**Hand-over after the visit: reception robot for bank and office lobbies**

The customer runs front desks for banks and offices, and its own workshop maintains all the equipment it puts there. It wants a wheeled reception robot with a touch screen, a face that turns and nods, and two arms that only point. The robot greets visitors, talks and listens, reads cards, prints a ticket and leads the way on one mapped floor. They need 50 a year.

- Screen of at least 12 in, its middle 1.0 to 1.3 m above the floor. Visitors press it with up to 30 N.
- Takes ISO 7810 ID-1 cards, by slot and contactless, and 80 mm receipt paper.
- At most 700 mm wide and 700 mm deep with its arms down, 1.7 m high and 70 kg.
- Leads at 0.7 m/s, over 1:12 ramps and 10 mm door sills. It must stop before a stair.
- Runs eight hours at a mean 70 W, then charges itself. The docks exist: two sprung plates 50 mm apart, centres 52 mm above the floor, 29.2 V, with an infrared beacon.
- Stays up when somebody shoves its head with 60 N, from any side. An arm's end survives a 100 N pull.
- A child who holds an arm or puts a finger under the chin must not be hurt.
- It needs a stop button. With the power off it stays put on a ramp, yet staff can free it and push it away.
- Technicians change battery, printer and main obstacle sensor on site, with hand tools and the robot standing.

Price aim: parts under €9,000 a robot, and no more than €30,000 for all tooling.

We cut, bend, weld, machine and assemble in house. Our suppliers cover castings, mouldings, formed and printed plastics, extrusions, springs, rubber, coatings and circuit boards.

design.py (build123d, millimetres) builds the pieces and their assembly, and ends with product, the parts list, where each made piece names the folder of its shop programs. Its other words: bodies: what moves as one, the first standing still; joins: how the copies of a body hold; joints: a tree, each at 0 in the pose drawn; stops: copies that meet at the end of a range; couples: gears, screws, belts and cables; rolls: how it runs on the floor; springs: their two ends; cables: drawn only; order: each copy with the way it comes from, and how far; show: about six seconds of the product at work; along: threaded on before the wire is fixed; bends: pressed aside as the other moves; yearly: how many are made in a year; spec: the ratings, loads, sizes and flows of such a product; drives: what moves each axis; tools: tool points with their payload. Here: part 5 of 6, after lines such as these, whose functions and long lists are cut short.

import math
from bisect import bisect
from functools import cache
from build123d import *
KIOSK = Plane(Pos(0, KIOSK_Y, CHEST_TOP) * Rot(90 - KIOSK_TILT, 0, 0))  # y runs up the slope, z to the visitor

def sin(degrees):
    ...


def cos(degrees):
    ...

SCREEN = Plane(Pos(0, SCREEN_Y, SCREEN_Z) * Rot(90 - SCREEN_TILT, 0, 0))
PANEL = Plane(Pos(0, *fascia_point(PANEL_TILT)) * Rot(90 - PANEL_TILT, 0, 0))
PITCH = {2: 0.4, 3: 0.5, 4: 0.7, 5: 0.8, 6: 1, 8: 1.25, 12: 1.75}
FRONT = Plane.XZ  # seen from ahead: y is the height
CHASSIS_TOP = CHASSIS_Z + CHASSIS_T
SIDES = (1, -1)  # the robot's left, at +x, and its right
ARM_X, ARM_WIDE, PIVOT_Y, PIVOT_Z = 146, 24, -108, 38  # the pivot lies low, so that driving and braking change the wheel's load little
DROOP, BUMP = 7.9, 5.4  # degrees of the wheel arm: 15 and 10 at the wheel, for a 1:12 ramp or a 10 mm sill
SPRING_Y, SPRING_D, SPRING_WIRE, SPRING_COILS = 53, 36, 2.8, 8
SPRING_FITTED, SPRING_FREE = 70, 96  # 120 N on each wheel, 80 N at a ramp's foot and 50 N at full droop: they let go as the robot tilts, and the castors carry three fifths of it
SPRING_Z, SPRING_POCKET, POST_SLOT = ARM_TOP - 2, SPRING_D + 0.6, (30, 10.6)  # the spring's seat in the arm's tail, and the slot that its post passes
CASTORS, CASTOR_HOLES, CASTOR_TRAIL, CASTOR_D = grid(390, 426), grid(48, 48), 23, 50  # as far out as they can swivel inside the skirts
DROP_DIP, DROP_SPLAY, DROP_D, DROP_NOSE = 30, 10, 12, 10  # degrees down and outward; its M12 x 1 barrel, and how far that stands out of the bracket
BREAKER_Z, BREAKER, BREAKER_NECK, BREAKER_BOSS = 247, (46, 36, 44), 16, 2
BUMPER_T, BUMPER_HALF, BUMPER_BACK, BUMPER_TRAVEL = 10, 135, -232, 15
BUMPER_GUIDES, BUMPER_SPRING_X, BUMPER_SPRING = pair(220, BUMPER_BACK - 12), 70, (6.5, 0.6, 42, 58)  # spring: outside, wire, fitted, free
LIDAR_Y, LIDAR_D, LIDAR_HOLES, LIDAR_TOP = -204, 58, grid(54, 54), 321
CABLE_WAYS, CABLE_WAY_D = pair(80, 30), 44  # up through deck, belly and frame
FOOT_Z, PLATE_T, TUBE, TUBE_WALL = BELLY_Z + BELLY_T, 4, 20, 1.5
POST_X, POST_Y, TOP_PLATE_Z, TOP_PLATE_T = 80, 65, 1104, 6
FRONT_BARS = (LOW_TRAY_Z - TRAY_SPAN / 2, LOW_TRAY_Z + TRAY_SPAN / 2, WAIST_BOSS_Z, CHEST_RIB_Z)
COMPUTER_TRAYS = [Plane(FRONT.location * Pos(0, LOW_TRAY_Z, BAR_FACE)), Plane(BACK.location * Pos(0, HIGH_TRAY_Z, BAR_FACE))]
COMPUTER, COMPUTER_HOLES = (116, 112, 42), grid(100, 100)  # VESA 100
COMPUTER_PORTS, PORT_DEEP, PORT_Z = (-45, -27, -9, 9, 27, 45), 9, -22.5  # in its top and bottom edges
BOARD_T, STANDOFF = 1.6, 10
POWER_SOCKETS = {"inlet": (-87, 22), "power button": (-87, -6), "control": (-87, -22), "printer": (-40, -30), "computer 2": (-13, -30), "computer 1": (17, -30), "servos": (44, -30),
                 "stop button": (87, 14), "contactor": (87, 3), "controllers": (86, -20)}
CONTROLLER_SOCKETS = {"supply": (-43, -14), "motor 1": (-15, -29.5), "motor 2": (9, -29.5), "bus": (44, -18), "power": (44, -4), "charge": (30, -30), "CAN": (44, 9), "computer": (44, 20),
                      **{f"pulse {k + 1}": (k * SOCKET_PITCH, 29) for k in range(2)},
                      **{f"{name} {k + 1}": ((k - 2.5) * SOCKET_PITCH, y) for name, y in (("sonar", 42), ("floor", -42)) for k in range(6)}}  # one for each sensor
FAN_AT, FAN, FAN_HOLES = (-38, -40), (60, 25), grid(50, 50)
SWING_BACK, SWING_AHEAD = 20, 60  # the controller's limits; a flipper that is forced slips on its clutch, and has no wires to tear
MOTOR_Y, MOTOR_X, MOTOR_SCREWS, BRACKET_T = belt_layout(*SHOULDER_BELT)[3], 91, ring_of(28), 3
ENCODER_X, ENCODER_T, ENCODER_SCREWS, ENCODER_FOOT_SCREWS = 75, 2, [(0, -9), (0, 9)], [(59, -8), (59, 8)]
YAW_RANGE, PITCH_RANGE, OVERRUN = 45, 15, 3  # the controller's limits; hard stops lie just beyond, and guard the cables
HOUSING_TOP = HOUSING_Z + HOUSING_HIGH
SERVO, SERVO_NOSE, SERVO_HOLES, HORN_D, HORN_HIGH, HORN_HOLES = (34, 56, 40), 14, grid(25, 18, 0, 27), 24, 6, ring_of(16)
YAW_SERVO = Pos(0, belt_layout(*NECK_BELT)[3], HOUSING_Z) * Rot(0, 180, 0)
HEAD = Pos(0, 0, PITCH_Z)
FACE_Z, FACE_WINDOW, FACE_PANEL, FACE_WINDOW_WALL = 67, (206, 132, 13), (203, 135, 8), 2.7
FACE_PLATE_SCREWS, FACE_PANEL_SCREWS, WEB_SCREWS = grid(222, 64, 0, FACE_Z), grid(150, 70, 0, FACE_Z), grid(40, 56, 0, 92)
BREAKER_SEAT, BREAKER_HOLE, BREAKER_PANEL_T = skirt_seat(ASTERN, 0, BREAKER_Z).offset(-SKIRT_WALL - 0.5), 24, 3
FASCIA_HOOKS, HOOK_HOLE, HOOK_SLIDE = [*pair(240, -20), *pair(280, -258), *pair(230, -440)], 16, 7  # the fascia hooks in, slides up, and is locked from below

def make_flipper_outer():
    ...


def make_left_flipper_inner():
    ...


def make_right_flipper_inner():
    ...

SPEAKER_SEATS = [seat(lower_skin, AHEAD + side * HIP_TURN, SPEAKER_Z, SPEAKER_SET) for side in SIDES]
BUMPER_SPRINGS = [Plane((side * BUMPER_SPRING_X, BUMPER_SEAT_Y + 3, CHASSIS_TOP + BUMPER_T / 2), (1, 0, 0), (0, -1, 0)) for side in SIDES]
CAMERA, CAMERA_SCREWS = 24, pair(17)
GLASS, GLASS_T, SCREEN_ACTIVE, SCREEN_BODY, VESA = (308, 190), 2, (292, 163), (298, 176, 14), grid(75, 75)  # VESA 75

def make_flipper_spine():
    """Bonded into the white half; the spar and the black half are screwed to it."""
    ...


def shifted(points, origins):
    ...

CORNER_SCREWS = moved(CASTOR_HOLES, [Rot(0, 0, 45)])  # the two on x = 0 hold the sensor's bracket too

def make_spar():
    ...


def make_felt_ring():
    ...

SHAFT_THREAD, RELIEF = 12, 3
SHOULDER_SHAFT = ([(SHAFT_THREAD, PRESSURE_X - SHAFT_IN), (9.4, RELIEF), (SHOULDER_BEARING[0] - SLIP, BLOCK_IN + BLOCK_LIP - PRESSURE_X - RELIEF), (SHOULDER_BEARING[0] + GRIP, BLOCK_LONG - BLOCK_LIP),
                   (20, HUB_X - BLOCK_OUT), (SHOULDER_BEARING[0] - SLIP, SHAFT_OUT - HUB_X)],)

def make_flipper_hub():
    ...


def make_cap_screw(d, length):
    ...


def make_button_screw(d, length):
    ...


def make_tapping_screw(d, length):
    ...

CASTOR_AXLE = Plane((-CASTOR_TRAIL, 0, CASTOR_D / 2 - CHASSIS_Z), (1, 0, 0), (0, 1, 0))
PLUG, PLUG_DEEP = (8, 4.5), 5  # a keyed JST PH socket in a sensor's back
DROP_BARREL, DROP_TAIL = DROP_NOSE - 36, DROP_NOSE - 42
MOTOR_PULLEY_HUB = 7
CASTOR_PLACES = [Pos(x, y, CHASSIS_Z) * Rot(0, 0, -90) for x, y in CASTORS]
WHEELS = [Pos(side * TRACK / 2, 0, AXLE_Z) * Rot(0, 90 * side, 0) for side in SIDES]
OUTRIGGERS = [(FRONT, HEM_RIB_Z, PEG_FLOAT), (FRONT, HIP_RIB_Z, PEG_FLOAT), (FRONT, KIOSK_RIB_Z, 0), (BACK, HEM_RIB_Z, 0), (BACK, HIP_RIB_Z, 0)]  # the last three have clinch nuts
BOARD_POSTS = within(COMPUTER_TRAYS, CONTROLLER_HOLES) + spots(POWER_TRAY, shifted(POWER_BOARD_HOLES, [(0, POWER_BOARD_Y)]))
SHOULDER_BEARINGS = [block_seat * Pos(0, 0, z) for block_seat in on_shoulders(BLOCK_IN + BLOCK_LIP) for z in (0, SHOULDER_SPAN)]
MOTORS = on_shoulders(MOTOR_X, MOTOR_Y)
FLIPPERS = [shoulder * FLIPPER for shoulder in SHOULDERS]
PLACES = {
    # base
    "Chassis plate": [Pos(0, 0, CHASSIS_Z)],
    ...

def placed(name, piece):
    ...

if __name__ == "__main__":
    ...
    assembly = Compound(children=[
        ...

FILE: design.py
        *placed("Felt ring", make_felt_ring()),  # Felt ring
        *placed("Flipper hub", make_flipper_hub()),  # Flipper hub
        *placed("Cross screw", make_cap_screw(5, 20)),  # Cross screw
        *placed("Spar", make_spar()),  # Spar
        *placed("Spar screw", make_button_screw(4, 14)),  # Spar screw
        *placed("Flipper spine", make_flipper_spine()),  # Flipper spine
        *placed("Spine screw", make_tapping_screw(3.5, 16)),  # Spine screw
        *placed("Flipper outer", make_flipper_outer()),  # Flipper outer
        *placed("Left flipper inner", make_left_flipper_inner()),  # Left flipper inner
        *placed("Right flipper inner", make_right_flipper_inner()),  # Right flipper inner
        *placed("Flipper screw", make_tapping_screw(2.9, 13)),  # Flipper screw
    ])


# ---------------------------------------------------------------- the product
STEEL, SHEET_STEEL, FREE_CUTTING, ALUMINIUM, SHEET_ALUMINIUM, NYLON = "mild steel S235", "steel DC01", "free-cutting steel 11SMnPb30", "aluminium 6061-T6", "aluminium 5052-H32", "PA12"
BRASS, STRUCTURAL_STEEL = "brass C360", "structural steel S355"
WHITE, BLACK, WHITE_PAINT, BLACK_PAINT, SLATE = "#f3f4f6 plastic", "#141416 plastic", "#f3f4f6 paint", "#141416 paint", "#414b59 paint"
RAW, POWDER, ZINC, ANODISED = "light grey plastic", "dark grey paint", "zinc steel", "aluminium"
CASTOR = "swivel castor, top plate 60 x 60, 50 x 20 rubber, 40 kg"
HUB_MOTOR = "brushless hub motor 6.5 in, 24 V 150 W, 5 N m, with Hall sensors, 1024-line encoder and spring-applied brake 5 N m, 24 V 20 W, with hand release"
PLUG_10 = "blanking plug for a 10 mm hole, white rubber"
MICROSWITCH = "subminiature microswitch with lever, 20 x 10 x 6.4, 5 A"
GEARMOTOR = "geared DC motor 36 across, 100:1, 24 V 2 A, 60 rpm, 3 N m"
BUS_SERVO = "bus servo 12 V 2 A, steel gears 250:1, 2.5 N m rated, 6 N m stall, 45 rpm, absolute sensor"
LIGHT_SERVO = "bus servo 12 V 1 A, steel gears 120:1, 0.8 N m rated, 1.6 N m stall, 60 rpm, absolute sensor"
BEARING_6806 = "ball bearing 6806-2RS, 30 x 42 x 7"
TOUCH_SCREEN = "touch screen 13.3 in, 12 V 8 W, VESA 75"


def made(name, material, finish, **more):
    return {"folder": name.lower().replace(" ", "_"), "material": material, "finish": finish, **more}


def bought(what, finish, grams, **more):
    return {"bought": what, "finish": finish, "grams": grams, **more}


def thread(d, start, end, at=(0, 0), male=False, pitch=None):
    return {"male": male, "d": d, "pitch": pitch or PITCH[d], "from": [*at, start], "to": [*at, end]}


def tapped_at(d, points, start, end):
    return [thread(d, start, end, point) for point in points]


PIECES = {
    # base
    "Chassis plate": made("Chassis plate", STRUCTURAL_STEEL, POWDER),
    "Castor plate": bought(CASTOR, "zinc steel", 86, material="zinc steel"),
    "Castor fork": bought(CASTOR, "zinc steel", 93, material="zinc steel"),
    "Castor wheel": bought(CASTOR, "grey rubber", 33, material="rubber"),
    "Castor screw": {"bought": "ISO7380 M6x16"},
    "Castor nut": {"bought": "ISO7040 M6"},
    "Pivot fork": made("Pivot fork", ALUMINIUM, ANODISED),
    "Fork screw": {"bought": "ISO4762 M6x16"},
    "Locating dowel": {"bought": "ISO2338 4x12"},
    "Wheel arm": made("Wheel arm", ALUMINIUM, ANODISED),
    "Pivot bush": bought("flanged sintered bush 8 x 12 x 10, flange 16 x 2", "bronze", 5, material="sintered bronze"),
    "Pivot pin": bought("shoulder screw ISO 7379 8 f9 x 40, M6", "blackened steel", 23, material="steel", threads=[thread(6, 0, -11, male=True)]),
    "Pivot nut": {"bought": "ISO7040 M6"},
    "Hub stator": bought(HUB_MOTOR, "aluminium", 2200, material="steel"),
    "Hub wheel": bought(HUB_MOTOR, "black rubber", 1700, material="rubber"),
    "Axle cap": made("Axle cap", STEEL, ZINC),
    "Axle screw": {"bought": "ISO4762 M6x20"},
    "Arm buffer": bought("rubber buffer ring 22 x 10 x 6", "black rubber", 3, material="rubber"),
    "Wheel spring": made("Wheel spring", "spring steel", "blackened steel"),
    "Spring post": made("Spring post", FREE_CUTTING, ZINC),
    "Post screw": {"bought": "ISO4762 M6x16"},
    "Bumper": made("Bumper", "acetal (POM)", BLACK),
    "Fender": made("Fender", SHEET_ALUMINIUM, BLACK_PAINT),
    "Fender pad": made("Fender pad", "foam", "black rubber"),
    "Fender screw": {"bought": "ISO7380 M4x16", "finish": "blackened steel"},
    "Bumper guide": bought("shoulder screw ISO 7379 6 x 12, M5", "blackened steel", 6, material="steel", threads=[thread(5, 0, -9.5, male=True)]),
    "Guide washer": {"bought": "ISO7089 M6"},
    "Guide nut": {"bought": "ISO4032 M5"},
    "Bumper spring": made("Bumper spring", "stainless steel 304", "stainless steel"),
    "Bumper seat": made("Bumper seat", NYLON, RAW),
    "Seat screw": {"bought": "ISO7380 M4x14"},
    "Bumper switch": bought(MICROSWITCH, BLACK, 2),
    "Switch lever": bought(MICROSWITCH, "stainless steel", 0.2, material="stainless spring steel 301", flexible=True),
    "Switch screw": {"bought": "ISO4762 M2x10"},
    "Sensor bracket": made("Sensor bracket", SHEET_STEEL, ZINC),
    "Drop sensor": bought("infrared time-of-flight drop sensor M12 x 1, range 1 m, 5 V 0.1 W", BLACK, 20, threads=[thread(DROP_D, DROP_NOSE, DROP_BARREL, male=True, pitch=1)]),
    "Sensor nut": bought("lock nut M12 x 1", "nickel", 4, threads=[thread(12, 0, 4, pitch=1)]),
    "Battery tray": made("Battery tray", SHEET_STEEL, ZINC),
    "Battery": bought("lithium iron phosphate battery pack 25.6 V 30 Ah with protection board, thermistor and RS-485 charge gauge", "#2b5fa8 plastic", 7200),
    "Strap pad": made("Strap pad", "rubber EPDM", "black rubber"),
    "Battery clamp": made("Battery clamp", SHEET_STEEL, ZINC),
    "Clamp screw": bought("knurled thumb screw DIN 464 M5 x 8", ZINC, 15, material="steel", threads=[thread(5, 0, -8, male=True)]),
    "Battery strap": made("Battery strap", SHEET_STEEL, ZINC),
    "Strap screw": {"bought": "ISO7380 M4x8"},
    "Wheel driver": bought("two-channel brushless servo driver 24 V, 15 A rated and 30 A peak a channel, CAN, with two brake outputs 24 V 1 A", "aluminium", 420),
    "Contactor": bought("contactor 50 A, coil 24 V 2 W with diode", BLACK, 190),
    "Fuse block": bought("fuse block with negative bus, blocking diode and a sense tap on the dock's side; blade fuses 30 A main, 15 A electronics, 10 A charge", BLACK, 90),
    "Unit screw": {"bought": "ISO7380 M4x6"},
    "Contact block": made("Contact block", NYLON, RAW),
    "Charge contact": made("Charge contact", "copper", "nickel"),
    "Lug washer": bought("wide washer ISO 7093 M5, 15 x 5.3 x 1.2, brass", "brass", 1.6, material="brass C260"),
    "Contact screw": {"bought": "ISO4762 M5x10"},
    "Cable bush": bought("rubber cable bush for a 16 mm hole", "black rubber", 1, material="rubber"),
    "Pillar": made("Pillar", ALUMINIUM, "aluminium"),
    "Pillar screw": {"bought": "ISO4762 M8x20"},
    "Deck plate": made("Deck plate", SHEET_ALUMINIUM, "aluminium"),
    "Lidar": bought("lidar scanner 25 m, 5 V 2.5 W", BLACK, 220, threads=tapped_at(3, LIDAR_HOLES, 0, -8)),
    "Lidar screw": {"bought": "ISO7380 M3x8"},
    "Lidar plate": made("Lidar plate", SHEET_ALUMINIUM, "aluminium"),
    "Lidar plate nut": {"bought": "CLINCH M4"},
    "Lidar plate screw": {"bought": "ISO7380 M4x8"},
    "Front skirt": made("Front skirt", "ABS", WHITE),
    "Rear skirt": made("Rear skirt", "ABS", WHITE),
    "Breaker panel": made("Breaker panel", NYLON, RAW),
    "Breaker": bought("push-pull main switch with circuit breaker, 32 V 30 A", BLACK, 90, threads=[thread(BREAKER_NECK, 6, -BREAKER_PANEL_T, male=True, pitch=1)]),
    "Breaker nut": bought("panel nut M16 x 1", "nickel", 3, threads=[thread(BREAKER_NECK, 0, 3, pitch=1)]),
    "Side skirt": made("Side skirt", "ABS", WHITE),
    "Release plug": bought(PLUG_10, WHITE, 0.6, material="rubber"),
    "Left skirt lap": made("Left skirt lap", NYLON, RAW),
    "Right skirt lap": made("Right skirt lap", NYLON, RAW),
    "Skirt foot": made("Skirt foot", NYLON, RAW),
    "Skirt head": made("Skirt head", NYLON, RAW),
    "Skirt seam screw": {"bought": "TAPPING 2.9x13"},
    "Skirt screw": {"bought": "ISO7380 M4x14"},
    "Deck screw": {"bought": "TAPPING 3.5x9.5"},
    "Sonar": bought("ultrasonic sensor 16 mm with bezel, 40 kHz, 5 V", BLACK, 6),
    "Dock receiver": bought("infrared receiver for the dock's beacon, 16 mm with bezel, 38 kHz, 5 V", BLACK, 5),
    "Deck sleeve": made("Deck sleeve", ALUMINIUM, "aluminium"),
    "Deck liner": made("Deck liner", NYLON, RAW),
    "Deck": made("Deck", "ABS", WHITE),
    "Deck plug": bought(PLUG_10, WHITE, 0.6, material="rubber"),
    "Pedestal": made("Pedestal", NYLON, BLACK),
    "Belly plate": made("Belly plate", SHEET_ALUMINIUM, "white paint"),
    # skeleton and electronics
    "Foot plate": made("Foot plate", STEEL, POWDER),
    "Post": made("Post", STEEL, POWDER),
    "Side rail": made("Side rail", STEEL, POWDER),
    "Top plate": made("Top plate", STEEL, POWDER),
    "Cross bar": made("Cross bar", STEEL, POWDER),
    "Outrigger": made("Outrigger", STEEL, POWDER),
    "Clinch nut": {"bought": "CLINCH M4"},
    "Frame washer": {"bought": "ISO7089 M8"},
    "Frame screw": {"bought": "ISO4762 M8x70"},
    "Power tray": made("Power tray", SHEET_ALUMINIUM, "aluminium"),
    "Computer tray": made("Computer tray", SHEET_ALUMINIUM, "aluminium"),
    "Tray screw": {"bought": "ISO7380 M4x6"},
    "Standoff": {"bought": "STANDOFF M3x10"},
    "Power board": made("Power board", "FR4", "green"),
    "Controller board": made("Controller board", "FR4", "green"),
    "Board screw": {"bought": "ISO7380 M3x6"},
    "Computer": bought("fanless box computer with audio amplifier, 12 V 15 W, VESA 100", "dark grey paint", 750, threads=tapped_at(4, COMPUTER_HOLES, 0, -6)),
    "Computer screw": {"bought": "ISO7380 M4x6"},
    "Fan": bought("axial fan 60 x 60 x 25, 12 V 1.5 W, 38 m3/h", BLACK, 55),
    "Fan screw": {"bought": "ISO4762 M4x30"},
    # shoulders
    "Shoulder beam": made("Shoulder beam", ALUMINIUM, "aluminium"),
    "Beam screw": {"bought": "ISO4762 M6x12"},
    "Beam liner": made("Beam liner", NYLON, RAW),
    "Shoulder block": made("Shoulder block", ALUMINIUM, ANODISED),
    "Shoulder block screw": {"bought": "ISO4762 M5x16"},
    "Shoulder outer ring": {"bought": "BEARING 6002"},
    "Shoulder inner ring": {"bought": "BEARING 6002"},
    "Shoulder outer spacer": made("Shoulder outer spacer", ALUMINIUM, "aluminium"),
    "Shoulder inner spacer": made("Shoulder inner spacer", ALUMINIUM, "aluminium"),
    "Bearing cap": made("Bearing cap", SHEET_ALUMINIUM, "aluminium"),
    "Cap screw": {"bought": "ISO7380 M4x12"},
    "Shoulder shaft": made("Shoulder shaft", "steel C45", "blackened steel", threads=[thread(SHAFT_THREAD, 0, SHOULDER_SHAFT[0][0][1], male=True)]),
    "Clutch hub": made("Clutch hub", FREE_CUTTING, "blackened steel"),
    "Clutch set screw": {"bought": "ISO4026 M4x10"},
    "Friction lining": bought("friction washer 34 x 15 x 1", "#5b4636 plastic", 1.5, material="phenolic laminate"),
    "Shoulder pulley": bought("timing pulley GT3 3M, 40 teeth, 9 mm belt, bore 15", "aluminium", 32, material="aluminium"),
    "Pressure washer": made("Pressure washer", STEEL, ZINC),
    "Disc spring": bought("disc spring DIN 2093 B, 25 x 12.2 x 0.9, 1.6 high when free", "blackened steel", 2.6, material="spring steel"),
    "Clutch nut": {"bought": "ISO4035 M12"},
    "Encoder magnet": bought("neodymium disc magnet 6 x 3, N45, diametrically magnetised", "nickel", 0.6),
    "Encoder bracket": made("Encoder bracket", SHEET_ALUMINIUM, "aluminium"),
    "Encoder": bought("absolute magnetic angle sensor, 12 bit, 5 V", BLACK, 8, threads=tapped_at(3, ENCODER_SCREWS, 0, 6)),
    "Encoder screw": {"bought": "ISO7380 M3x6"},
    "Encoder foot screw": {"bought": "ISO7380 M4x8"},
    "Motor bracket": made("Motor bracket", SHEET_ALUMINIUM, "aluminium"),
    "Gearmotor": bought(GEARMOTOR, "zinc steel", 440, material="steel", threads=tapped_at(3, MOTOR_SCREWS, 0, -7)),
    "Gearmotor shaft": bought(GEARMOTOR, "steel", 12, material="steel"),
    "Motor screw": {"bought": "ISO7380 M3x8"},
    "Motor foot screw": {"bought": "ISO7380 M4x8"},
    "Motor pulley": bought("timing pulley GT3 3M, 20 teeth, 9 mm belt, bore 8", "aluminium", 10, material="aluminium",
                           threads=[{"male": False, "d": 3, "pitch": 0.5, "from": [8, 0, -MOTOR_PULLEY_HUB / 2], "to": [4, 0, -MOTOR_PULLEY_HUB / 2]}]),
    "Pulley set screw": {"bought": "ISO4026 M3x5"},
    "Shoulder belt": bought("timing belt GT3, round-tooth 3 mm, 9 wide, endless, 225 long, 75 teeth", "black rubber", 4.4, material="rubber", flexible=True),
    # neck
    "Neck post": bought("hexagon standoff M5 x 100, steel", ZINC, 38, material="steel", threads=[thread(5, 0, 14), thread(5, 100, 86)]),
    "Neck post screw": {"bought": "ISO4762 M5x16"},
    "Neck plate": made("Neck plate", SHEET_ALUMINIUM, "aluminium"),
    "Neck plate screw": {"bought": "ISO4762 M5x12"},
    "Neck housing": made("Neck housing", ALUMINIUM, "aluminium"),
    "Housing screw": {"bought": "ISO7380 M4x12"},
    "Yaw outer ring": bought(BEARING_6806, "steel", 16, material="bearing steel 100Cr6"),
    "Yaw inner ring": bought(BEARING_6806, "steel", 10, material="bearing steel 100Cr6"),
    "Neck outer spacer": made("Neck outer spacer", ALUMINIUM, "aluminium"),
    "Neck inner spacer": made("Neck inner spacer", ALUMINIUM, "aluminium"),
    "Spindle": made("Spindle", ALUMINIUM, "aluminium"),
    "Yaw pulley": bought("timing pulley GT3 3M, 60 teeth, 9 mm belt, bore 30", "aluminium", 94, material="aluminium"),
    "Yaw pin": {"bought": "ISO2338 8x45"},
    "Yaw servo": bought(LIGHT_SERVO, BLACK, 110, threads=tapped_at(3, SERVO_HOLES, 0, -6)),
    "Yaw servo horn": bought(LIGHT_SERVO, "aluminium", 10, material="aluminium", threads=tapped_at(3, HORN_HOLES, HORN_HIGH, 0.3)),
    "Servo": bought(BUS_SERVO, BLACK, 140, threads=tapped_at(3, SERVO_HOLES, 0, -6)),
    "Servo horn": bought(BUS_SERVO, "aluminium", 10, material="aluminium", threads=tapped_at(3, HORN_HOLES, HORN_HIGH, 0.3)),
    "Servo screw": {"bought": "ISO7380 M3x8"},
    "Servo pulley": bought("timing pulley GT3 3M, 30 teeth, 9 mm belt, for a servo horn", "aluminium", 20, material="aluminium"),
    "Servo pulley screw": {"bought": "ISO4762 M3x18"},
    "Neck belt": bought("timing belt GT3, round-tooth 3 mm, 9 wide, endless, 255 long, 85 teeth", "black rubber", 5, material="rubber", flexible=True),
    "Yoke": made("Yoke", SHEET_ALUMINIUM, "aluminium"),
    "Yoke screw": {"bought": "ISO4762 M3x8"},
    "Neck collar": made("Neck collar", NYLON, BLACK_PAINT),
    "Neck collar screw": {"bought": "ISO7380 M3x6"},
    "Pitch outer ring": {"bought": "BEARING 688"},
    "Pitch inner ring": {"bought": "BEARING 688"},
    "Pitch stop washer": {"bought": "ISO7089 M5"},
    "Pitch stop screw": {"bought": "ISO4762 M5x12"},
    "Pitch stop nut": {"bought": "ISO7040 M5"},
    "Pitch pin": made("Pitch pin", FREE_CUTTING, "blackened steel"),
    "Pitch pin screw": {"bought": "ISO7380 M3x6"},
    "Lift journal": made("Lift journal", BRASS, "brass"),
    "Lift lever": made("Lift lever", STEEL, ZINC),
    "Horn screw": {"bought": "ISO7380 M3x12"},
    "Lift screw": {"bought": "ISO4762 M4x5"},
    # head
    "Head bracket": made("Head bracket", SHEET_ALUMINIUM, "aluminium"),
    "Face plate": made("Face plate", SHEET_ALUMINIUM, "aluminium"),
    "Web screw": {"bought": "ISO7380 M3x6"},
    "Face display": bought("LCD module 8.9 in, 12 V 4 W", BLACK, 260,
                           threads=tapped_at(3, shifted(FACE_PANEL_SCREWS, [(0, -FACE_Z)]), 0, 4.5)),
    "Face display screw": {"bought": "ISO7380 M3x6"},
    "Face camera": bought("USB camera module, 2 megapixels, 5 V 1 W", BLACK, 12, threads=tapped_at(2, CAMERA_SCREWS, 0, 6.5)),
    "Face camera screw": {"bought": "ISO4762 M2x8"},
    "Head front": made("Head front", NYLON, WHITE_PAINT),
    "Face plate screw": {"bought": "TAPPING 2.9x9.5"},
    "Visor": made("Visor", NYLON, BLACK_PAINT),
    "Face window": made("Face window", "acrylic", "#33373b plastic"),
    "Head rear": made("Head rear", NYLON, WHITE_PAINT),
    "Head screw": {"bought": "TAPPING 3.5x16"},
    # chest
    "Waist": made("Waist", NYLON, WHITE_PAINT),
    "Waist window": made("Waist window", NYLON, BLACK_PAINT),
    "Waist camera": bought("USB obstacle camera module, 5 V 1 W", BLACK, 8),
    "Waist camera screw": {"bought": "TAPPING 2.2x9.5"},
    "Side sonar": bought("ultrasonic sensor with domed bezel, 40 kHz, 5 V", BLACK, 14),
    "Chest front": made("Chest front", "ABS", WHITE),
    "Lower kiosk rib": made("Lower kiosk rib", NYLON, RAW),
    "Upper kiosk rib": made("Upper kiosk rib", NYLON, RAW),
    "Rib screw": {"bought": "TAPPING 3.5x16"},
    "Left chest lap": made("Left chest lap", NYLON, RAW),
    "Right chest lap": made("Right chest lap", NYLON, RAW),
    "Chest seam screw": {"bought": "TAPPING 2.9x13"},
    "Upper fascia": made("Upper fascia", NYLON, SLATE),
    "Lower fascia": made("Lower fascia", NYLON, SLATE),
    "Fascia pad": made("Fascia pad", "foam", "black rubber"),
    "Fascia lug": made("Fascia lug", NYLON, RAW),
    "Fascia screw": {"bought": "TAPPING 3.5x16", "finish": "blackened steel"},
    "Chest display": bought(TOUCH_SCREEN, "#17181b plastic", 950, threads=tapped_at(4, VESA, -GLASS_T - SCREEN_BODY[2], -GLASS_T - SCREEN_BODY[2] + 6)),
    "Chest panel": bought(TOUCH_SCREEN, "#979b99 plastic", 120, material="glass"),
    "Display screw": {"bought": "ISO7380 M4x8"},
    "Microphones": bought("linear array of four microphones, USB, 5 V 0.5 W", "green", 8),
    "Printer": bought("thermal receipt printer with cutter, 80 mm paper, 24 V 2 A", "dark grey plastic", 850),
    "ID reader": bought("contactless identity card reader, USB, 5 V 1.5 W", BLACK, 110),
    "Card reader": bought("insert reader for ISO 7810 chip cards, USB, 5 V 1 W", BLACK, 130),
    "Kiosk screw": {"bought": "TAPPING 2.9x9.5"},
    "Printer door": made("Printer door", NYLON, SLATE),
    "Door magnet": {"bought": "MAGNET 6x2"},
    "Chest rear": made("Chest rear", "ABS", WHITE),
    "Lower back rib": made("Lower back rib", NYLON, RAW),
    "Upper back rib": made("Upper back rib", NYLON, RAW),
    "Shell screw": {"bought": "ISO7380 M4x10"},
    "Stop button": bought("emergency stop button 22 mm, 40 mm head, twist release, 2 NC", "red plastic", 60, threads=[thread(22, 0, -16, male=True, pitch=1.5)]),
    "Stop button nut": bought("panel nut M22 x 1.5", BLACK, 3, threads=[thread(22, 0, 6, pitch=1.5)]),
    "Power button": bought("momentary push button 19 mm, 2 NO, 36 V 2 A", "stainless steel", 20, threads=[thread(19, 0, -14, male=True, pitch=1)]),
    "Power button nut": bought("panel nut M19 x 1", "nickel", 3, threads=[thread(19, 0, 3, pitch=1)]),
    "Shoulder cover": made("Shoulder cover", NYLON, "#3a3d48 paint"),
    "Cover screw": {"bought": "ISO7380 M4x10"},
    "Depth window": made("Depth window", "acrylic", BLACK),
    "Depth camera": bought("depth camera, USB, 5 V 2 W", BLACK, 70),
    # lower body
    "Lower front": made("Lower front", "ABS", WHITE),
    "Lower rear": made("Lower rear", "ABS", WHITE),
    "Hem rib": made("Hem rib", NYLON, RAW),
    "Hip rib": made("Hip rib", NYLON, RAW),
    "Left body lap": made("Left body lap", NYLON, RAW),
    "Right body lap": made("Right body lap", NYLON, RAW),
    "Body seam screw": {"bought": "TAPPING 2.9x13"},
    "Front collar": made("Front collar", "ABS", BLACK),
    "Rear collar": made("Rear collar", "ABS", BLACK),
    "Left speaker duct": made("Left speaker duct", NYLON, BLACK),
    "Right speaker duct": made("Right speaker duct", NYLON, BLACK),
    "Speaker": bought("3 in loudspeaker with square frame, 4 ohm, 10 W", "dark grey paint", 210),
    "Speaker screw": {"bought": "TAPPING 2.9x9.5"},
    "Door frame": made("Door frame", NYLON, RAW),
    "Service door": made("Service door", "ABS", WHITE),
    "Door screw": {"bought": "TAPPING 2.9x13"},
    # flippers
    "Shoulder socket": made("Shoulder socket", NYLON, BLACK_PAINT),
    "Socket screw": {"bought": "ISO4762 M4x16"},
    "Felt ring": made("Felt ring", "felt", "black felt"),
    "Flipper hub": made("Flipper hub", ALUMINIUM, "aluminium"),
    "Cross screw": {"bought": "ISO4762 M5x20"},
    "Spar": made("Spar", SHEET_ALUMINIUM, "aluminium"),
    "Spar screw": {"bought": "ISO7380 M4x14"},
    "Flipper spine": made("Flipper spine", NYLON, RAW),
    "Spine screw": {"bought": "TAPPING 3.5x16"},
    "Flipper outer": made("Flipper outer", "ABS", WHITE),
    "Left flipper inner": made("Left flipper inner", "ABS", BLACK),
    "Right flipper inner": made("Right flipper inner", "ABS", BLACK),
    "Flipper screw": {"bought": "TAPPING 2.9x13", "finish": "blackened steel"},
}


def copies(name, *numbers):
    """The names of those copies of a piece, or of all."""
    return [f"{name}-{number}" for number in numbers or range(1, len(PLACES[name]) + 1)]


def share(name, part, parts=2):
    """The numbers of the copies that belong to one of several like units, counted from 0."""
    each = len(PLACES[name]) // parts
    return range(part * each + 1, (part + 1) * each + 1)


def of_side(k, *names):
    return [copy for name in names for copy in copies(name, *share(name, k))]


def every(*names):
    return [copy for name in names for copy in copies(name)]


def put(names, way=None, travel=None):
    return {"put": names, **({"from": [round(v, 4) for v in way], "travel": travel} if way else {})}


def axis_of(copy):
    name, number = copy.rsplit("-", 1)
    return tuple(round(v, 4) for v in Plane(PLACES[name][int(number) - 1]).z_dir)

def fit(names, travel=30, way=1):
    """Steps that bring each copy in along its own z: screws, pins and rings."""
    ways = {}
    for copy in names:
        ways.setdefault(axis_of(copy), []).append(copy)
    return [put(group, Vector(axis) * way, travel) for axis, group in ways.items()]


def unit(name, steps, way, travel):
    """Built aside, then brought in as one."""
    return [{"group": name, "steps": steps}, put([f"@{name}"], way, travel)]


ABOVE, BELOW, BEFORE, BEHIND = (0, 0, 1), (0, 0, -1), (0, -1, 0), (0, 1, 0)
HANDS = ("left", "right")
BOARD_SHARES = (range(1, 5), range(5, 9), range(9, len(BOARD_POSTS) + 1))  # the posts and screws of each board
SKIRT_PARTS = {"Side skirt-2": ["Skirt foot-2", "Skirt head-2", "Left skirt lap-1", "Right skirt lap-2"],
               "Side skirt-1": ["Skirt foot-3", "Skirt head-3", "Left skirt lap-2", "Right skirt lap-1"]}  # what is bonded to each
FAN_NUTS = copies("Clinch nut")[-len(FAN_HOLES):]
DOWELLED = [*copies("Pivot fork"), *copies("Shoulder block"), *copies("Neck housing")]


def dowels(copy):
    return copies("Locating dowel", *share("Locating dowel", DOWELLED.index(copy), len(DOWELLED)))


def with_dowels(copy):
    return [put([copy]), *fit(dowels(copy), 15, -1)]


def wheel_steps(k):
    """The arm comes down through the chassis, and its fork up from below."""
    out, fork = (SIDES[k], 0, 0), f"Pivot fork-{k + 1}"
    wheel = [put(of_side(k, "Wheel arm")), *fit(of_side(k, "Pivot bush"))]
    return [
        *unit(f"{HANDS[k]} fork", with_dowels(fork), BELOW, 30), *fit(of_side(k, "Fork screw")),
        {"group": f"{HANDS[k]} arm", "steps": wheel}, {"put": [f"@{HANDS[k]} arm"], "path": [[0, 50, 0], [0, 0, 120]]}, put(of_side(k, "Arm buffer"), BEHIND, 50),
        *fit(of_side(k, "Pivot pin"), 60), *fit(of_side(k, "Pivot nut"), 15),
        put(of_side(k, "Hub stator", "Hub wheel"), BELOW, 120), put(of_side(k, "Axle cap"), BELOW, 30), *fit(of_side(k, "Axle screw"))]


def drop_sensor_steps(k):
    """Two of the castor's nuts go on before the bracket, and two hold it."""
    nuts = share("Castor nut", k - 1, len(CASTORS))
    before, after = (copies("Castor nut", *[nut for nut, (x, _) in zip(nuts, CORNER_SCREWS) if (abs(x) < 1) == holds]) for holds in (False, True))
    sensor = [put(copies("Sensor bracket", k)), *fit(copies("Drop sensor", k), 40, -1), *fit(copies("Sensor nut", 2 * k - 1, 2 * k), 40)]
    return [*fit(before), *unit(f"drop sensor {k}", sensor, ABOVE, 40), *fit(after, 100)]


def skirt_steps(k):
    out, shell = Vector(SIDES[k], 0, 0), list(SKIRT_PARTS)[k]
    return unit(f"{HANDS[k]} skirt", [put([shell]), put(SKIRT_PARTS[shell], -out, 80), *fit(copies("Release plug", 2 - k))], out, 200)


def service_steps():
    """The last of all, with the robot on its wheels: lidar and battery."""
    return [
        {"group": "lidar", "steps": [put(copies("Lidar")), put(copies("Lidar plate"), ABOVE, 60), *fit(copies("Lidar screw"))]},
        *[{"put": names, "path": [[0, 0, -75], [0, -170, 0]]} for names in (["@lidar"], copies("Lidar plate screw"))], *unit("front skirt", [put(copies("Front skirt")), *fit(copies("Sonar", 1, 2, 3, 4))], BEFORE, 200),
        put(copies("Battery"), BEHIND, 400), *unit("battery clamp", [put(copies("Battery clamp")), *fit(copies("Strap pad"))], (0, cos(10), sin(10)), 180), *fit(copies("Clamp screw"), 15),
        *unit("rear skirt", [put(copies("Rear skirt")), *fit(copies("Sonar", 7, 8) + copies("Dock receiver"))], BEHIND, 200), *fit(copies("Skirt seam screw"), 20),
        *unit("fender", [put(copies("Fender")), *fit(copies("Fender pad"), 160)], BEFORE, 160), *fit(copies("Fender screw"))]


def frame_steps():
    nutted = [step for k in range(3) for step in unit(f"outrigger {k + 3}", [put(copies("Outrigger", k + 3)), *fit(copies("Clinch nut", 2 * k + 1, 2 * k + 2), 10)], axis_of(f"Outrigger-{k + 3}"), 160)]
    return unit("skeleton", [
        put(copies("Foot plate")), put(copies("Post"), ABOVE, 30), *[put([rail], (SIDES[k % 2], 0, 0), 40) for k, rail in enumerate(copies("Side rail"))],
        put(copies("Top plate"), ABOVE, 30), *fit(copies("Cross bar")), *fit(copies("Outrigger", 1, 2), 160), *nutted], ABOVE, 60)


def tray_steps(k):
    """0 and 1 carry a computer and a controller, 2 the power board."""
    posts, screws = (copies(name, *BOARD_SHARES[k]) for name in ("Standoff", "Board screw"))
    if k < 2:
        tray, board = f"Computer tray-{k + 1}", f"Controller board-{k + 1}"
        units = [*fit(of_side(k, "Computer"), 60, -1), *fit(of_side(k, "Computer screw"))]
    else:
        tray, board = "Power tray-1", "Power board-1"
        units = [*fit(FAN_NUTS, 10), *fit(copies("Fan"), 60), *fit(copies("Fan screw"), 40)]
    return [*unit(f"tray {k + 1}", [put([tray]), *fit(posts, 20, -1), *units, *fit([board]), *fit(screws)], axis_of(tray), 220), *fit(copies("Tray screw", *share("Tray screw", k, 3)))]


def shoulder_steps(k):
    rings = [copies("Shoulder outer ring", number) + copies("Shoulder inner ring", number) for number in share("Shoulder outer ring", k)]
    out, inward = (SIDES[k], 0, 0), (-SIDES[k], 0, 0)
    stack = [*of_side(k, "Clutch hub"), f"Friction lining-{k + 1}", *of_side(k, "Shoulder pulley"), f"Friction lining-{k + 3}", *of_side(k, "Pressure washer", "Disc spring", "Clutch nut", "Encoder magnet")]
    return [
        *unit(f"{HANDS[k]} shoulder", [
            *with_dowels(f"Shoulder block-{k + 1}"), put(rings[0], out, 60), put(of_side(k, "Shoulder outer spacer", "Shoulder inner spacer"), out, 60), put(rings[1], out, 60),
            put(of_side(k, "Bearing cap"), out, 20), *fit(of_side(k, "Cap screw")), put(of_side(k, "Shoulder shaft"), out, 110), *[put([copy], inward, 60) for copy in stack], *fit(of_side(k, "Clutch set screw"))], ABOVE, 80),
        *fit(of_side(k, "Shoulder block screw")),
        *unit(f"{HANDS[k]} motor", [
            put(of_side(k, "Motor bracket")), put(of_side(k, "Gearmotor", "Gearmotor shaft"), inward, 40), *fit(of_side(k, "Motor screw")),
            put(of_side(k, "Motor pulley"), out, 40), *fit(of_side(k, "Pulley set screw"))], ABOVE, 80),
        {"put": of_side(k, "Shoulder belt"), "in_place": "wound"},  # it is endless: slipped over the pulleys, then tensioned in the bracket's slots
        *fit(of_side(k, "Motor foot screw")),
        *unit(f"{HANDS[k]} encoder", [put(of_side(k, "Encoder bracket")), put(of_side(k, "Encoder"), out, 20), *fit(of_side(k, "Encoder screw"))], ABOVE, 80), *fit(of_side(k, "Encoder foot screw"))]


def neck_steps():
    rings = [copies("Yaw outer ring", number) + copies("Yaw inner ring", number) for number in (2, 1)]
    return unit("neck drive", [
        *with_dowels("Neck housing-1"), put(rings[0], BELOW, 60), put(every("Neck outer spacer", "Neck inner spacer"), BELOW, 60), put(rings[1], BELOW, 60), put(copies("Neck plate"), BELOW, 20), *fit(copies("Housing screw")),
        put(copies("Spindle"), ABOVE, 110), put(every("Yaw servo", "Yaw servo horn"), ABOVE, 60), put(copies("Yaw pulley"), BELOW, 50), *fit(copies("Yaw pin"), 20),
        put(copies("Servo pulley"), BELOW, 40), *fit(copies("Servo pulley screw")),
        {"put": copies("Neck belt"), "in_place": "wound"},  # it is endless: slipped over the flanges with the servo slid in, which is then drawn out and screwed down
        *fit(of_side(0, "Servo screw"))], ABOVE, 120)


def lap_steps(shell):
    return [put([f"{hand.title()} {shell} lap-1"], (-side, 0, 0), 30) for hand, side in zip(HANDS, SIDES)]


def chest_front_steps():
    out, panel = SCREEN.z_dir, PANEL.z_dir
    door = unit("printer door", [put(copies("Printer door")), put(copies("Door magnet", 3, 4), -panel, 10)], panel, 20)
    fascia = [
        put(copies("Lower fascia")), put(copies("Upper fascia"), SCREEN.y_dir, 30), put(every("Chest display", "Chest panel"), out, 40), *fit(copies("Display screw")), put(copies("Microphones"), -out, 40),
        put(every("Printer", "ID reader", "Card reader"), -panel, 80), *fit(copies("Kiosk screw")), *fit(copies("Fascia pad")), put(copies("Door magnet", 1, 2), panel, 10), *door]
    return [
        *unit("chest front", [put(copies("Chest front")), put(every("Lower kiosk rib", "Upper kiosk rib"), BEHIND, 280), *lap_steps("chest"), *fit(copies("Fascia lug"))], BEFORE, 300),
        *fit(copies("Shell screw", 9, 10, 11, 12), 90),
        {"group": "fascia", "steps": fascia}, {"put": ["@fascia"], "path": [[round(v, 3) for v in move] for move in (KIOSK.y_dir * -HOOK_SLIDE, KIOSK.z_dir * 150)]}, *fit(copies("Fascia screw"))]


def lower_body_steps():
    ducts = [put([f"{hand.title()} speaker duct-1"], -place.z_dir, 60) for hand, place in zip(HANDS, SPEAKER_SEATS)]
    return unit("lower front", [
        put(copies("Lower front")), put(["Hem rib-1", "Hip rib-1"], BEHIND, 260), *lap_steps("body"), *ducts, *fit(copies("Speaker"), 50, -1), *fit(copies("Speaker screw")),
        *fit(copies("Sonar", 5, 6)), *fit(copies("Front collar"), 40)], BEFORE, 320)


def rear_steps():
    return [
        *unit("chest rear", [
            put(copies("Chest rear")), put(every("Lower back rib", "Upper back rib"), BEFORE, 160), *fit(every("Stop button", "Power button"), 60), *fit(every("Stop button nut", "Power button nut"), 60)], BEHIND, 200),
        *fit(copies("Shell screw", 1, 2, 3, 4), 90), *fit(copies("Chest seam screw")),
        *unit("lower rear", [put(copies("Lower rear")), put(["Hem rib-2", "Hip rib-2"], BEFORE, 260), put(copies("Door frame"), BEFORE, 260), *fit(copies("Rear collar"), 40)], BEHIND, 320),
        *fit(copies("Shell screw", 5, 6, 7, 8), 90), *fit(copies("Body seam screw")), put(copies("Service door"), BEHIND, 40), *fit(copies("Door screw"))]


def head_steps():
    left = (-1, 0, 0)
    return [
        *unit("yoke", [
            put(copies("Yoke")), put(every("Pitch outer ring", "Pitch inner ring"), left, 20), *[step for part in ("washer", "screw", "nut") for step in fit(copies(f"Pitch stop {part}"), 15)],
            put(copies("Neck collar"), BELOW, 80), *fit(copies("Neck collar screw"))], ABOVE, 60),
        *fit(copies("Yoke screw")), {"put": every("Servo", "Servo horn"), "path": [[-10, 0, 0], [0, 0, 90]]}, *fit(of_side(1, "Servo screw")),
        put(copies("Head bracket"), ABOVE, 90), *fit(copies("Lift journal")), put(copies("Pitch pin"), left, 30), *fit(copies("Pitch pin screw")),
        put(copies("Lift lever"), ABOVE, 150), *fit(copies("Horn screw")), *fit(copies("Lift screw")),
        *unit("face", [
            put(copies("Head front")),
            *unit("face plate", [put(copies("Face plate")), *fit(every("Face display", "Face camera")), *fit(every("Face display screw", "Face camera screw"))], BEHIND, 120),
            *fit(copies("Face plate screw")), put(copies("Visor"), BEFORE, 40), put(copies("Face window"), BEFORE, 30)], BEFORE, 160),
        *fit(copies("Web screw")), put(copies("Head rear"), BEHIND, 160), *fit(copies("Head screw"), 120)]


def flipper_steps(k):
    out = Vector(SIDES[k], 0, 0)
    spar = unit(f"{HANDS[k]} spar", [put(of_side(k, "Spar")), put(of_side(k, "Flipper hub"), -out, 20), *fit(of_side(k, "Spar screw"))], -Plane(FLIPPERS[k]).x_dir, 60)
    return [
        put(of_side(k, "Shoulder socket"), out, 80), *fit(of_side(k, "Socket screw"), 50), put(of_side(k, "Felt ring"), out, 40),
        *unit(f"{HANDS[k]} flipper", [
            put(of_side(k, "Flipper outer")), put(of_side(k, "Flipper spine"), -out, 90), *spar, *fit(of_side(k, "Spine screw")),
            put([f"{HANDS[k].title()} flipper inner-1"], -out, 110), *fit(of_side(k, "Flipper screw"))], out, 80),
        *fit(of_side(k, "Cross screw"), 90)]


ORDER = [  # screws in metal that have no lock nut, and the clutch nuts, go in with medium threadlocker
    put(copies("Chassis plate")), *[put([f"Castor {part}-{k}" for part in ("plate", "fork", "wheel")], BELOW, 40) for k in (1, 2, 3, 4)], *fit(copies("Castor screw"), 20),
    *[step for k in (1, 2, 3, 4) for step in drop_sensor_steps(k)],
    *wheel_steps(0), *wheel_steps(1), *fit(copies("Wheel spring")), *fit(copies("Spring post"), 120), *fit(copies("Post screw")),
    put(copies("Bumper seat"), ABOVE, 20), *fit(copies("Seat screw")), *fit(copies("Bumper spring"), 40), put(copies("Bumper"), BEFORE, 40), *fit(copies("Guide washer")), *fit(copies("Bumper guide")), *fit(copies("Guide nut"), 15),
    *[put(of_side(k, "Bumper switch", "Switch lever"), ABOVE, 20) for k in (0, 1)], *fit(copies("Switch screw")), *fit(copies("Cable bush")),
    *[put(copies(name), ABOVE, 150) for name in ("Battery tray", "Battery strap")], *fit(copies("Strap screw")),
    put(every("Wheel driver", "Contactor", "Fuse block"), ABOVE, 150), *fit(copies("Unit screw")),
    *unit("charging contacts", [put(copies("Contact block")), *fit(copies("Charge contact"), 40), *fit(copies("Lug washer")), *fit(copies("Contact screw"))], BELOW, 80), *fit(copies("Skirt screw", 5, 6), 70),
    *fit(copies("Pillar"), 150), *fit(copies("Pillar screw")),
    *unit("deck plate", [put(copies("Deck plate")), *fit(copies("Lidar plate nut"), 10)], ABOVE, 80),
    *unit("breaker", [put(copies("Breaker panel")), *fit(copies("Breaker"), 60, -1), *fit(copies("Breaker nut"))], BEHIND, 100),
    *skirt_steps(0), *skirt_steps(1), put(["Skirt foot-1", "Skirt head-1"], BEFORE, 80), *fit(copies("Skirt screw", 1, 2, 3, 4, 7, 8), 70), *fit(copies("Deck screw")),
    *[put(copies(name), ABOVE, 60) for name in ("Deck sleeve", "Deck liner", "Deck", "Deck plug", "Pedestal", "Belly plate")],
    *frame_steps(), *fit(copies("Frame washer")), *fit(copies("Frame screw"), 80),
    *unit("shoulder beam", [put(copies("Shoulder beam")), *shoulder_steps(0), *shoulder_steps(1), *fit(copies("Neck post"), 80), *fit(copies("Neck post screw"))], ABOVE, 40), *fit(copies("Beam screw")), *fit(copies("Beam liner"), 20),
    *neck_steps(), *fit(copies("Neck plate screw")), *tray_steps(0),
    *unit("waist", [
        put(copies("Waist")),
        *unit("waist window", [put(copies("Waist window")), put(copies("Waist camera"), BEHIND, 30), *fit(copies("Waist camera screw"))], BEFORE, 40)], BEFORE, 200),
    *fit(copies("Rib screw"), 200), *chest_front_steps(),
    *lower_body_steps(), *fit(copies("Side sonar"), 25),
    *tray_steps(1), *tray_steps(2), *rear_steps(),
    *unit("shoulder cover", [
        put(copies("Shoulder cover")), *unit("depth camera", [put(copies("Depth window")), put(copies("Depth camera"), BEHIND, 20)], BEFORE, 40)], ABOVE, 60), *fit(copies("Cover screw")),
    *head_steps(), *flipper_steps(0), *flipper_steps(1), *service_steps()]


def joined(how, *pairs):
    """Each pair is one copy and the copies that are joined to it."""
    return [[copy, other, how] for copy, others in pairs for other in others]


JOINS = [
    # MIG welds
    *joined("weld", ("Foot plate-1", copies("Post")), ("Top plate-1", copies("Post")),
            *[(rail, copies("Post", *((2, 4), (1, 3))[k % 2])) for k, rail in enumerate(copies("Side rail"))],
            *[(bar, copies("Post", *((1, 2) if k < len(FRONT_BARS) else (3, 4)))) for k, bar in enumerate(copies("Cross bar"))],
            *[(f"Outrigger-{k + 1}", copies("Post", *((1, 2) if view is FRONT else (3, 4)))) for k, (view, _, _) in enumerate(OUTRIGGERS)]),
    *joined("press", *[(f"{name}-{k + 1}", of_side(k, *others)) for k in (0, 1) for name, others in (
                ("Wheel arm", ["Pivot bush"]), ("Shoulder block", ["Shoulder outer ring"]), ("Shoulder shaft", ["Shoulder inner ring"]))],
            *[(tray, copies("Standoff", *BOARD_SHARES[k])) for k, tray in enumerate(("Computer tray-1", "Computer tray-2", "Power tray-1"))],
            ("Neck housing-1", copies("Yaw outer ring")), ("Spindle-1", every("Yaw inner ring", "Yaw pin")), ("Yaw pulley-1", copies("Yaw pin")),
            ("Yoke-1", copies("Pitch outer ring")), ("Pitch pin-1", copies("Pitch inner ring")), ("Deck-1", copies("Deck plug")),
            ("Deck plate-1", copies("Lidar plate nut")), *[(f"Side skirt-{k}", copies("Release plug", k)) for k in (1, 2)],
            *[(f"Outrigger-{k + 3}", copies("Clinch nut", 2 * k + 1, 2 * k + 2)) for k in range(3)], ("Power tray-1", FAN_NUTS),
            *[(copy, dowels(copy)) for copy in DOWELLED], ("Chassis plate-1", copies("Cable bush"))),
    # acrylic adhesive; foam tape under windows, microphones and depth camera
    *joined("glue", *SKIRT_PARTS.items(), ("Front skirt-1", copies("Sonar", 1, 2, 3, 4)),
            ("Rear skirt-1", copies("Sonar", 7, 8) + copies("Dock receiver")), ("Fender-1", copies("Fender pad")),
            ("Lower front-1", ["Hem rib-1", "Hip rib-1", *copies("Sonar", 5, 6), *every("Front collar", "Left speaker duct", "Right speaker duct", "Left body lap", "Right body lap")]),
            ("Lower rear-1", ["Hem rib-2", "Hip rib-2", *every("Rear collar", "Door frame")]), ("Waist-1", every("Waist window", "Side sonar")),
            ("Chest front-1", every("Lower kiosk rib", "Upper kiosk rib", "Left chest lap", "Right chest lap", "Fascia lug")), ("Chest rear-1", every("Lower back rib", "Upper back rib")),
            ("Upper fascia-1", every("Lower fascia", "Microphones") + copies("Fascia pad", 1, 2)), ("Lower fascia-1", copies("Door magnet", 1, 2) + copies("Fascia pad", 3, 4, 5, 6)),
            ("Printer door-1", copies("Door magnet", 3, 4)), ("Shoulder beam-1", copies("Beam liner")),
            ("Chassis plate-1", copies("Arm buffer")), ("Battery clamp-1", copies("Strap pad")), ("Depth window-1", every("Shoulder cover", "Depth camera")), ("Visor-1", every("Head front", "Face window")),
            *[(f"{name}-{k}", [f"{other}-{k}"]) for k in (1, 2) for name, other in (("Flipper outer", "Flipper spine"), ("Shoulder socket", "Felt ring"), ("Shoulder shaft", "Encoder magnet"))]),
    *joined("magnet", ("Door magnet-1", ["Door magnet-3"]), ("Door magnet-2", ["Door magnet-4"]))]

BODIES = {"base": copies("Chassis plate"), "bumper": every("Bumper", "Fender", "Fender pad", "Fender screw")}
JOINTS = [{"name": "bumper", "type": "slide", "on": "base", "moves": "bumper", "at": [0, BUMPER_BACK, CHASSIS_TOP], "axis": [0, 1, 0], "range": [0, BUMPER_TRAVEL]}]
STOPS = [{"joint": "bumper", "at": at, "between": ["Bumper-1", stop]} for at, stop in ((0, "Bumper guide-1"), (BUMPER_TRAVEL, "Bumper seat-1"))]
COUPLES, DRIVES = [], []
SPRINGS = [{"copy": f"Bumper spring-{k + 1}", "from": ["base", place.origin], "to": ["bumper", place.origin + place.z_dir * BUMPER_SPRING[2]]} for k, place in enumerate(BUMPER_SPRINGS)]


def hinge(name, on, members, at, axis, span=None, **more):
    """A body, and the hinge of the same name that it turns on."""
    BODIES[name] = members
    JOINTS.append({"name": name, "type": "hinge", "on": on, "moves": name, "at": list(at), "axis": list(axis), **({"range": span} if span else {}), **more})


for k, place in enumerate(CASTOR_PLACES, 1):
    hinge(f"castor {k}", "base", copies("Castor fork", k), place.position, ABOVE)
    hinge(f"castor wheel {k}", f"castor {k}", copies("Castor wheel", k), (place * CASTOR_AXLE.location).position, (1, 0, 0))
for k, (hand, side) in enumerate(zip(HANDS, SIDES)):
    arm, wheel, shoulder, motor = (f"{hand} {name}" for name in ("wheel arm", "wheel", "shoulder", "shoulder motor"))
    hinge(arm, "base", of_side(k, "Wheel arm", "Pivot bush", "Hub stator", "Axle cap", "Axle screw"), (side * ARM_X, PIVOT_Y, PIVOT_Z), (1, 0, 0), [-DROOP, BUMP])
    hinge(wheel, arm, of_side(k, "Hub wheel"), WHEELS[k].position, (1, 0, 0))
    # pulley and linings are held by the clutch's friction alone, and slip on the shaft when the flipper is forced; here they are one body with it
    hinge(shoulder, "base", [f"{hand.title()} flipper inner-1", *copies("Friction lining", k + 1, k + 3), *of_side(
        k, "Shoulder shaft", "Shoulder inner ring", "Shoulder inner spacer", "Clutch hub", "Clutch set screw", "Shoulder pulley", "Pressure washer", "Disc spring", "Clutch nut", "Encoder magnet",
        "Flipper hub", "Cross screw", "Spar", "Spar screw", "Flipper spine", "Spine screw", "Flipper outer", "Flipper screw")], SHOULDER_BEARINGS[2 * k + 1].position, (-1, 0, 0), [-SWING_BACK, SWING_AHEAD])
    hinge(motor, "base", of_side(k, "Gearmotor shaft", "Motor pulley", "Pulley set screw"), MOTORS[k].position, (-1, 0, 0))
    STOPS += [{"joint": arm, "at": -DROOP, "between": of_side(k, "Wheel arm", "Arm buffer")}, {"joint": arm, "at": BUMP, "between": of_side(k, "Wheel arm", "Spring post")}]
    SPRINGS.append({"copy": f"Wheel spring-{k + 1}", "from": [arm, [side * ARM_X, SPRING_Y, SPRING_Z]], "to": ["base", [side * ARM_X, SPRING_Y, SPRING_Z + SPRING_FITTED]]})
    COUPLES.append({"follows": motor, "drive": shoulder, "between": of_side(k, "Motor pulley", "Shoulder pulley"), "belt": f"Shoulder belt-{k + 1}"})
    DRIVES += [{"joint": wheel, "by": of_side(k, "Hub stator", "Hub wheel"), "rated": 5, "peak": 12, "speed": 486, "brake": True},
               {"joint": shoulder, "by": of_side(k, "Gearmotor", "Gearmotor shaft"), "rated": 3, "peak": 4, "speed": 45, "brake": False}]  # the bridge's limit of 1.3 A; the clutch slips at 4.5 N m
hinge("neck yaw", "base", ["Servo-1", *of_side(1, "Servo screw"), *every(
    "Spindle", "Yaw inner ring", "Neck inner spacer", "Yaw pulley", "Yaw pin", "Yoke", "Yoke screw", "Neck collar", "Neck collar screw", "Pitch outer ring",
    "Pitch stop washer", "Pitch stop screw", "Pitch stop nut")],
    (0, 0, HOUSING_TOP), ABOVE, [-YAW_RANGE, YAW_RANGE])
hinge("yaw servo", "base", every("Yaw servo horn", "Servo pulley", "Servo pulley screw"), YAW_SERVO.position, ABOVE)
hinge("neck pitch", "neck yaw", every("Servo horn", "Lift journal", "Lift lever", "Horn screw"), HEAD.position, (1, 0, 0), [-PITCH_RANGE, PITCH_RANGE])
hinge("head", "neck pitch", every(  # it lies on the lever, and lifts off it as far as the hard stop
    "Head bracket", "Lift screw", "Pitch pin", "Pitch pin screw", "Pitch inner ring", "Face plate", "Web screw", "Face display", "Face display screw", "Face camera", "Face camera screw",
    "Head front", "Face plate screw", "Visor", "Face window", "Head rear", "Head screw"), HEAD.position, (1, 0, 0), [-PITCH_RANGE - OVERRUN, 0])
STOPS += [{"joint": "head", "at": 0, "between": every("Lift screw", "Lift lever")}, {"joint": "head", "at": -PITCH_RANGE - OVERRUN, "between": ["Head bracket-1", "Pitch stop screw-1"]}]
COUPLES.append({"follows": "yaw servo", "drive": "neck yaw", "between": every("Servo pulley", "Yaw pulley"), "belt": "Neck belt-1"})
DRIVES += [{"joint": "neck yaw", "by": every("Yaw servo", "Yaw servo horn"), "rated": 1.5, "peak": 3, "speed": 60, "brake": False},
           {"joint": "neck pitch", "by": every("Servo", "Servo horn"), "rated": 2.5, "peak": 4, "speed": 40, "brake": False}]  # the servo's current limit is set to two thirds of its stall


# ---------------------------------------------------------------- harness
def cable(d, colour, *corners):
    """Straight runs from corner to corner, with bends of four diameters. A corner on a moving body is (body, point)."""
    bodies, points = zip(*[corner if isinstance(corner, tuple) and isinstance(corner[0], str) else ("base", corner) for corner in corners])
    points = [Vector(point) for point in points]
    ways = [(b - a).normalized() for a, b in zip(points, points[1:])]
    through = [(bodies[0], points[0], ways[0])]
    for body, point, before, after in zip(bodies[1:], points[1:], ways, ways[1:]):
        reach = 4 * d * math.tan(math.radians(before.get_angle(after)) / 2)
        through += [(body, point - before * reach, before), (body, point + after * reach, after)] if reach > 0.5 else [(body, point, after)]
    through.append((bodies[-1], points[-1], ways[-1]))
    return {"d": d, "finish": f"{colour} rubber", "through": [[body, [round(v, 1) for v in point], [round(v, 3) for v in way]] for body, point, way in through]}


def lead(place, out, x=0, y=0, z=0):
    """A terminal on a plane or location, and the corner that far out along its z."""
    place = place if isinstance(place, Plane) else Plane(place)
    return [place.from_local_coords((x, y, z)), place.from_local_coords((x, y, z + out))]


def power(socket, out, shift=0):
    x, y = POWER_SOCKETS[socket]
    return lead(PLACES["Power board"][0], out, x + shift, y, BOARD_T)


def controller(k, socket, out, shift=0):
    x, y = CONTROLLER_SOCKETS[socket]
    return lead(PLACES["Controller board"][k], out, x + shift, y, BOARD_T)


def port(k, number, edge, z):
    """A computer's socket in its top (1) or bottom (-1) edge, and the corner at height z."""
    end = COMPUTER_TRAYS[k].from_local_coords((COMPUTER_PORTS[number], edge * (COMPUTER[1] / 2 - PORT_DEEP), PORT_Z))
    return [end, at(end, z=z)]


def at(point, x=None, y=None, z=None):
    """That point, with other coordinates."""
    return Vector(*[old if new is None else new for old, new in zip(Vector(point), (x, y, z))])


def lane(way, number, pitch):
    """(x, y) of one of the cables that lie side by side in a way through the deck."""
    columns, rows = (5, 4) if pitch < 10 else (3, 2)
    row, column = divmod(number, columns)
    return way[0] + (column - (columns - 1) / 2) * pitch, way[1] + (row - (rows - 1) / 2) * pitch


DATA_WAY, POWER_WAY = CABLE_WAYS[::-1]
SIGNAL, SUPPLY, DRIVE = "grey", "red", "black"


def twin(*corners):
    """A red and a black wire, side by side."""
    return [cable(1.6, colour, *[Vector(corner) + Vector(1.2, 0, 1.2) * side for corner in corners]) for side, colour in zip(SIDES, (SUPPLY, DRIVE))]


def up_from_base(d, number, socket, *corners, shift=0):
    """From a sensor or the driver, over the battery and up its lane to the base's controller."""
    x, y = lane(DATA_WAY, number, 6)
    level, sill = 219 + 2.4 * number, 342 + 2.2 * number
    end, bend = controller(0, socket, 28 + CONTROLLER_SOCKETS[socket][1] / 4, shift)
    return cable(d, SIGNAL, *corners[:-1], at(corners[-1], z=level), (x, y, level), (x, y, sill), at(bend, z=sill), bend, end)


def down_to_base(number, start, level):
    """From the power tray, in over the foot plate and down its lane."""
    x, y = lane(POWER_WAY, number, 12)
    sill = 346 + 6 * number
    return [*start, at(start[-1], z=sill), (x, y, sill), (x, y, level)]


def into_frame(start, z, x, y):
    """From a rear board up or down to an opening between the cross bars, and in to a riser at x, y."""
    clear = POST_X - TUBE
    return [*start, at(start[-1], x=max(-clear, min(start[-1].X, clear)), z=z), (x, y, z)]


def to_button(name, x, deep):
    """From the power board up a riser at x to the back of a button."""
    end = lead(PLACES[name][0], -20, z=-deep)
    return [*into_frame(power(name.lower(), 24), 676, x, 24), (x, 24, end[1].Z), *end[::-1]]


def sonar_lead(place):
    return lead(place, -22, z=PLUG_DEEP - 14)
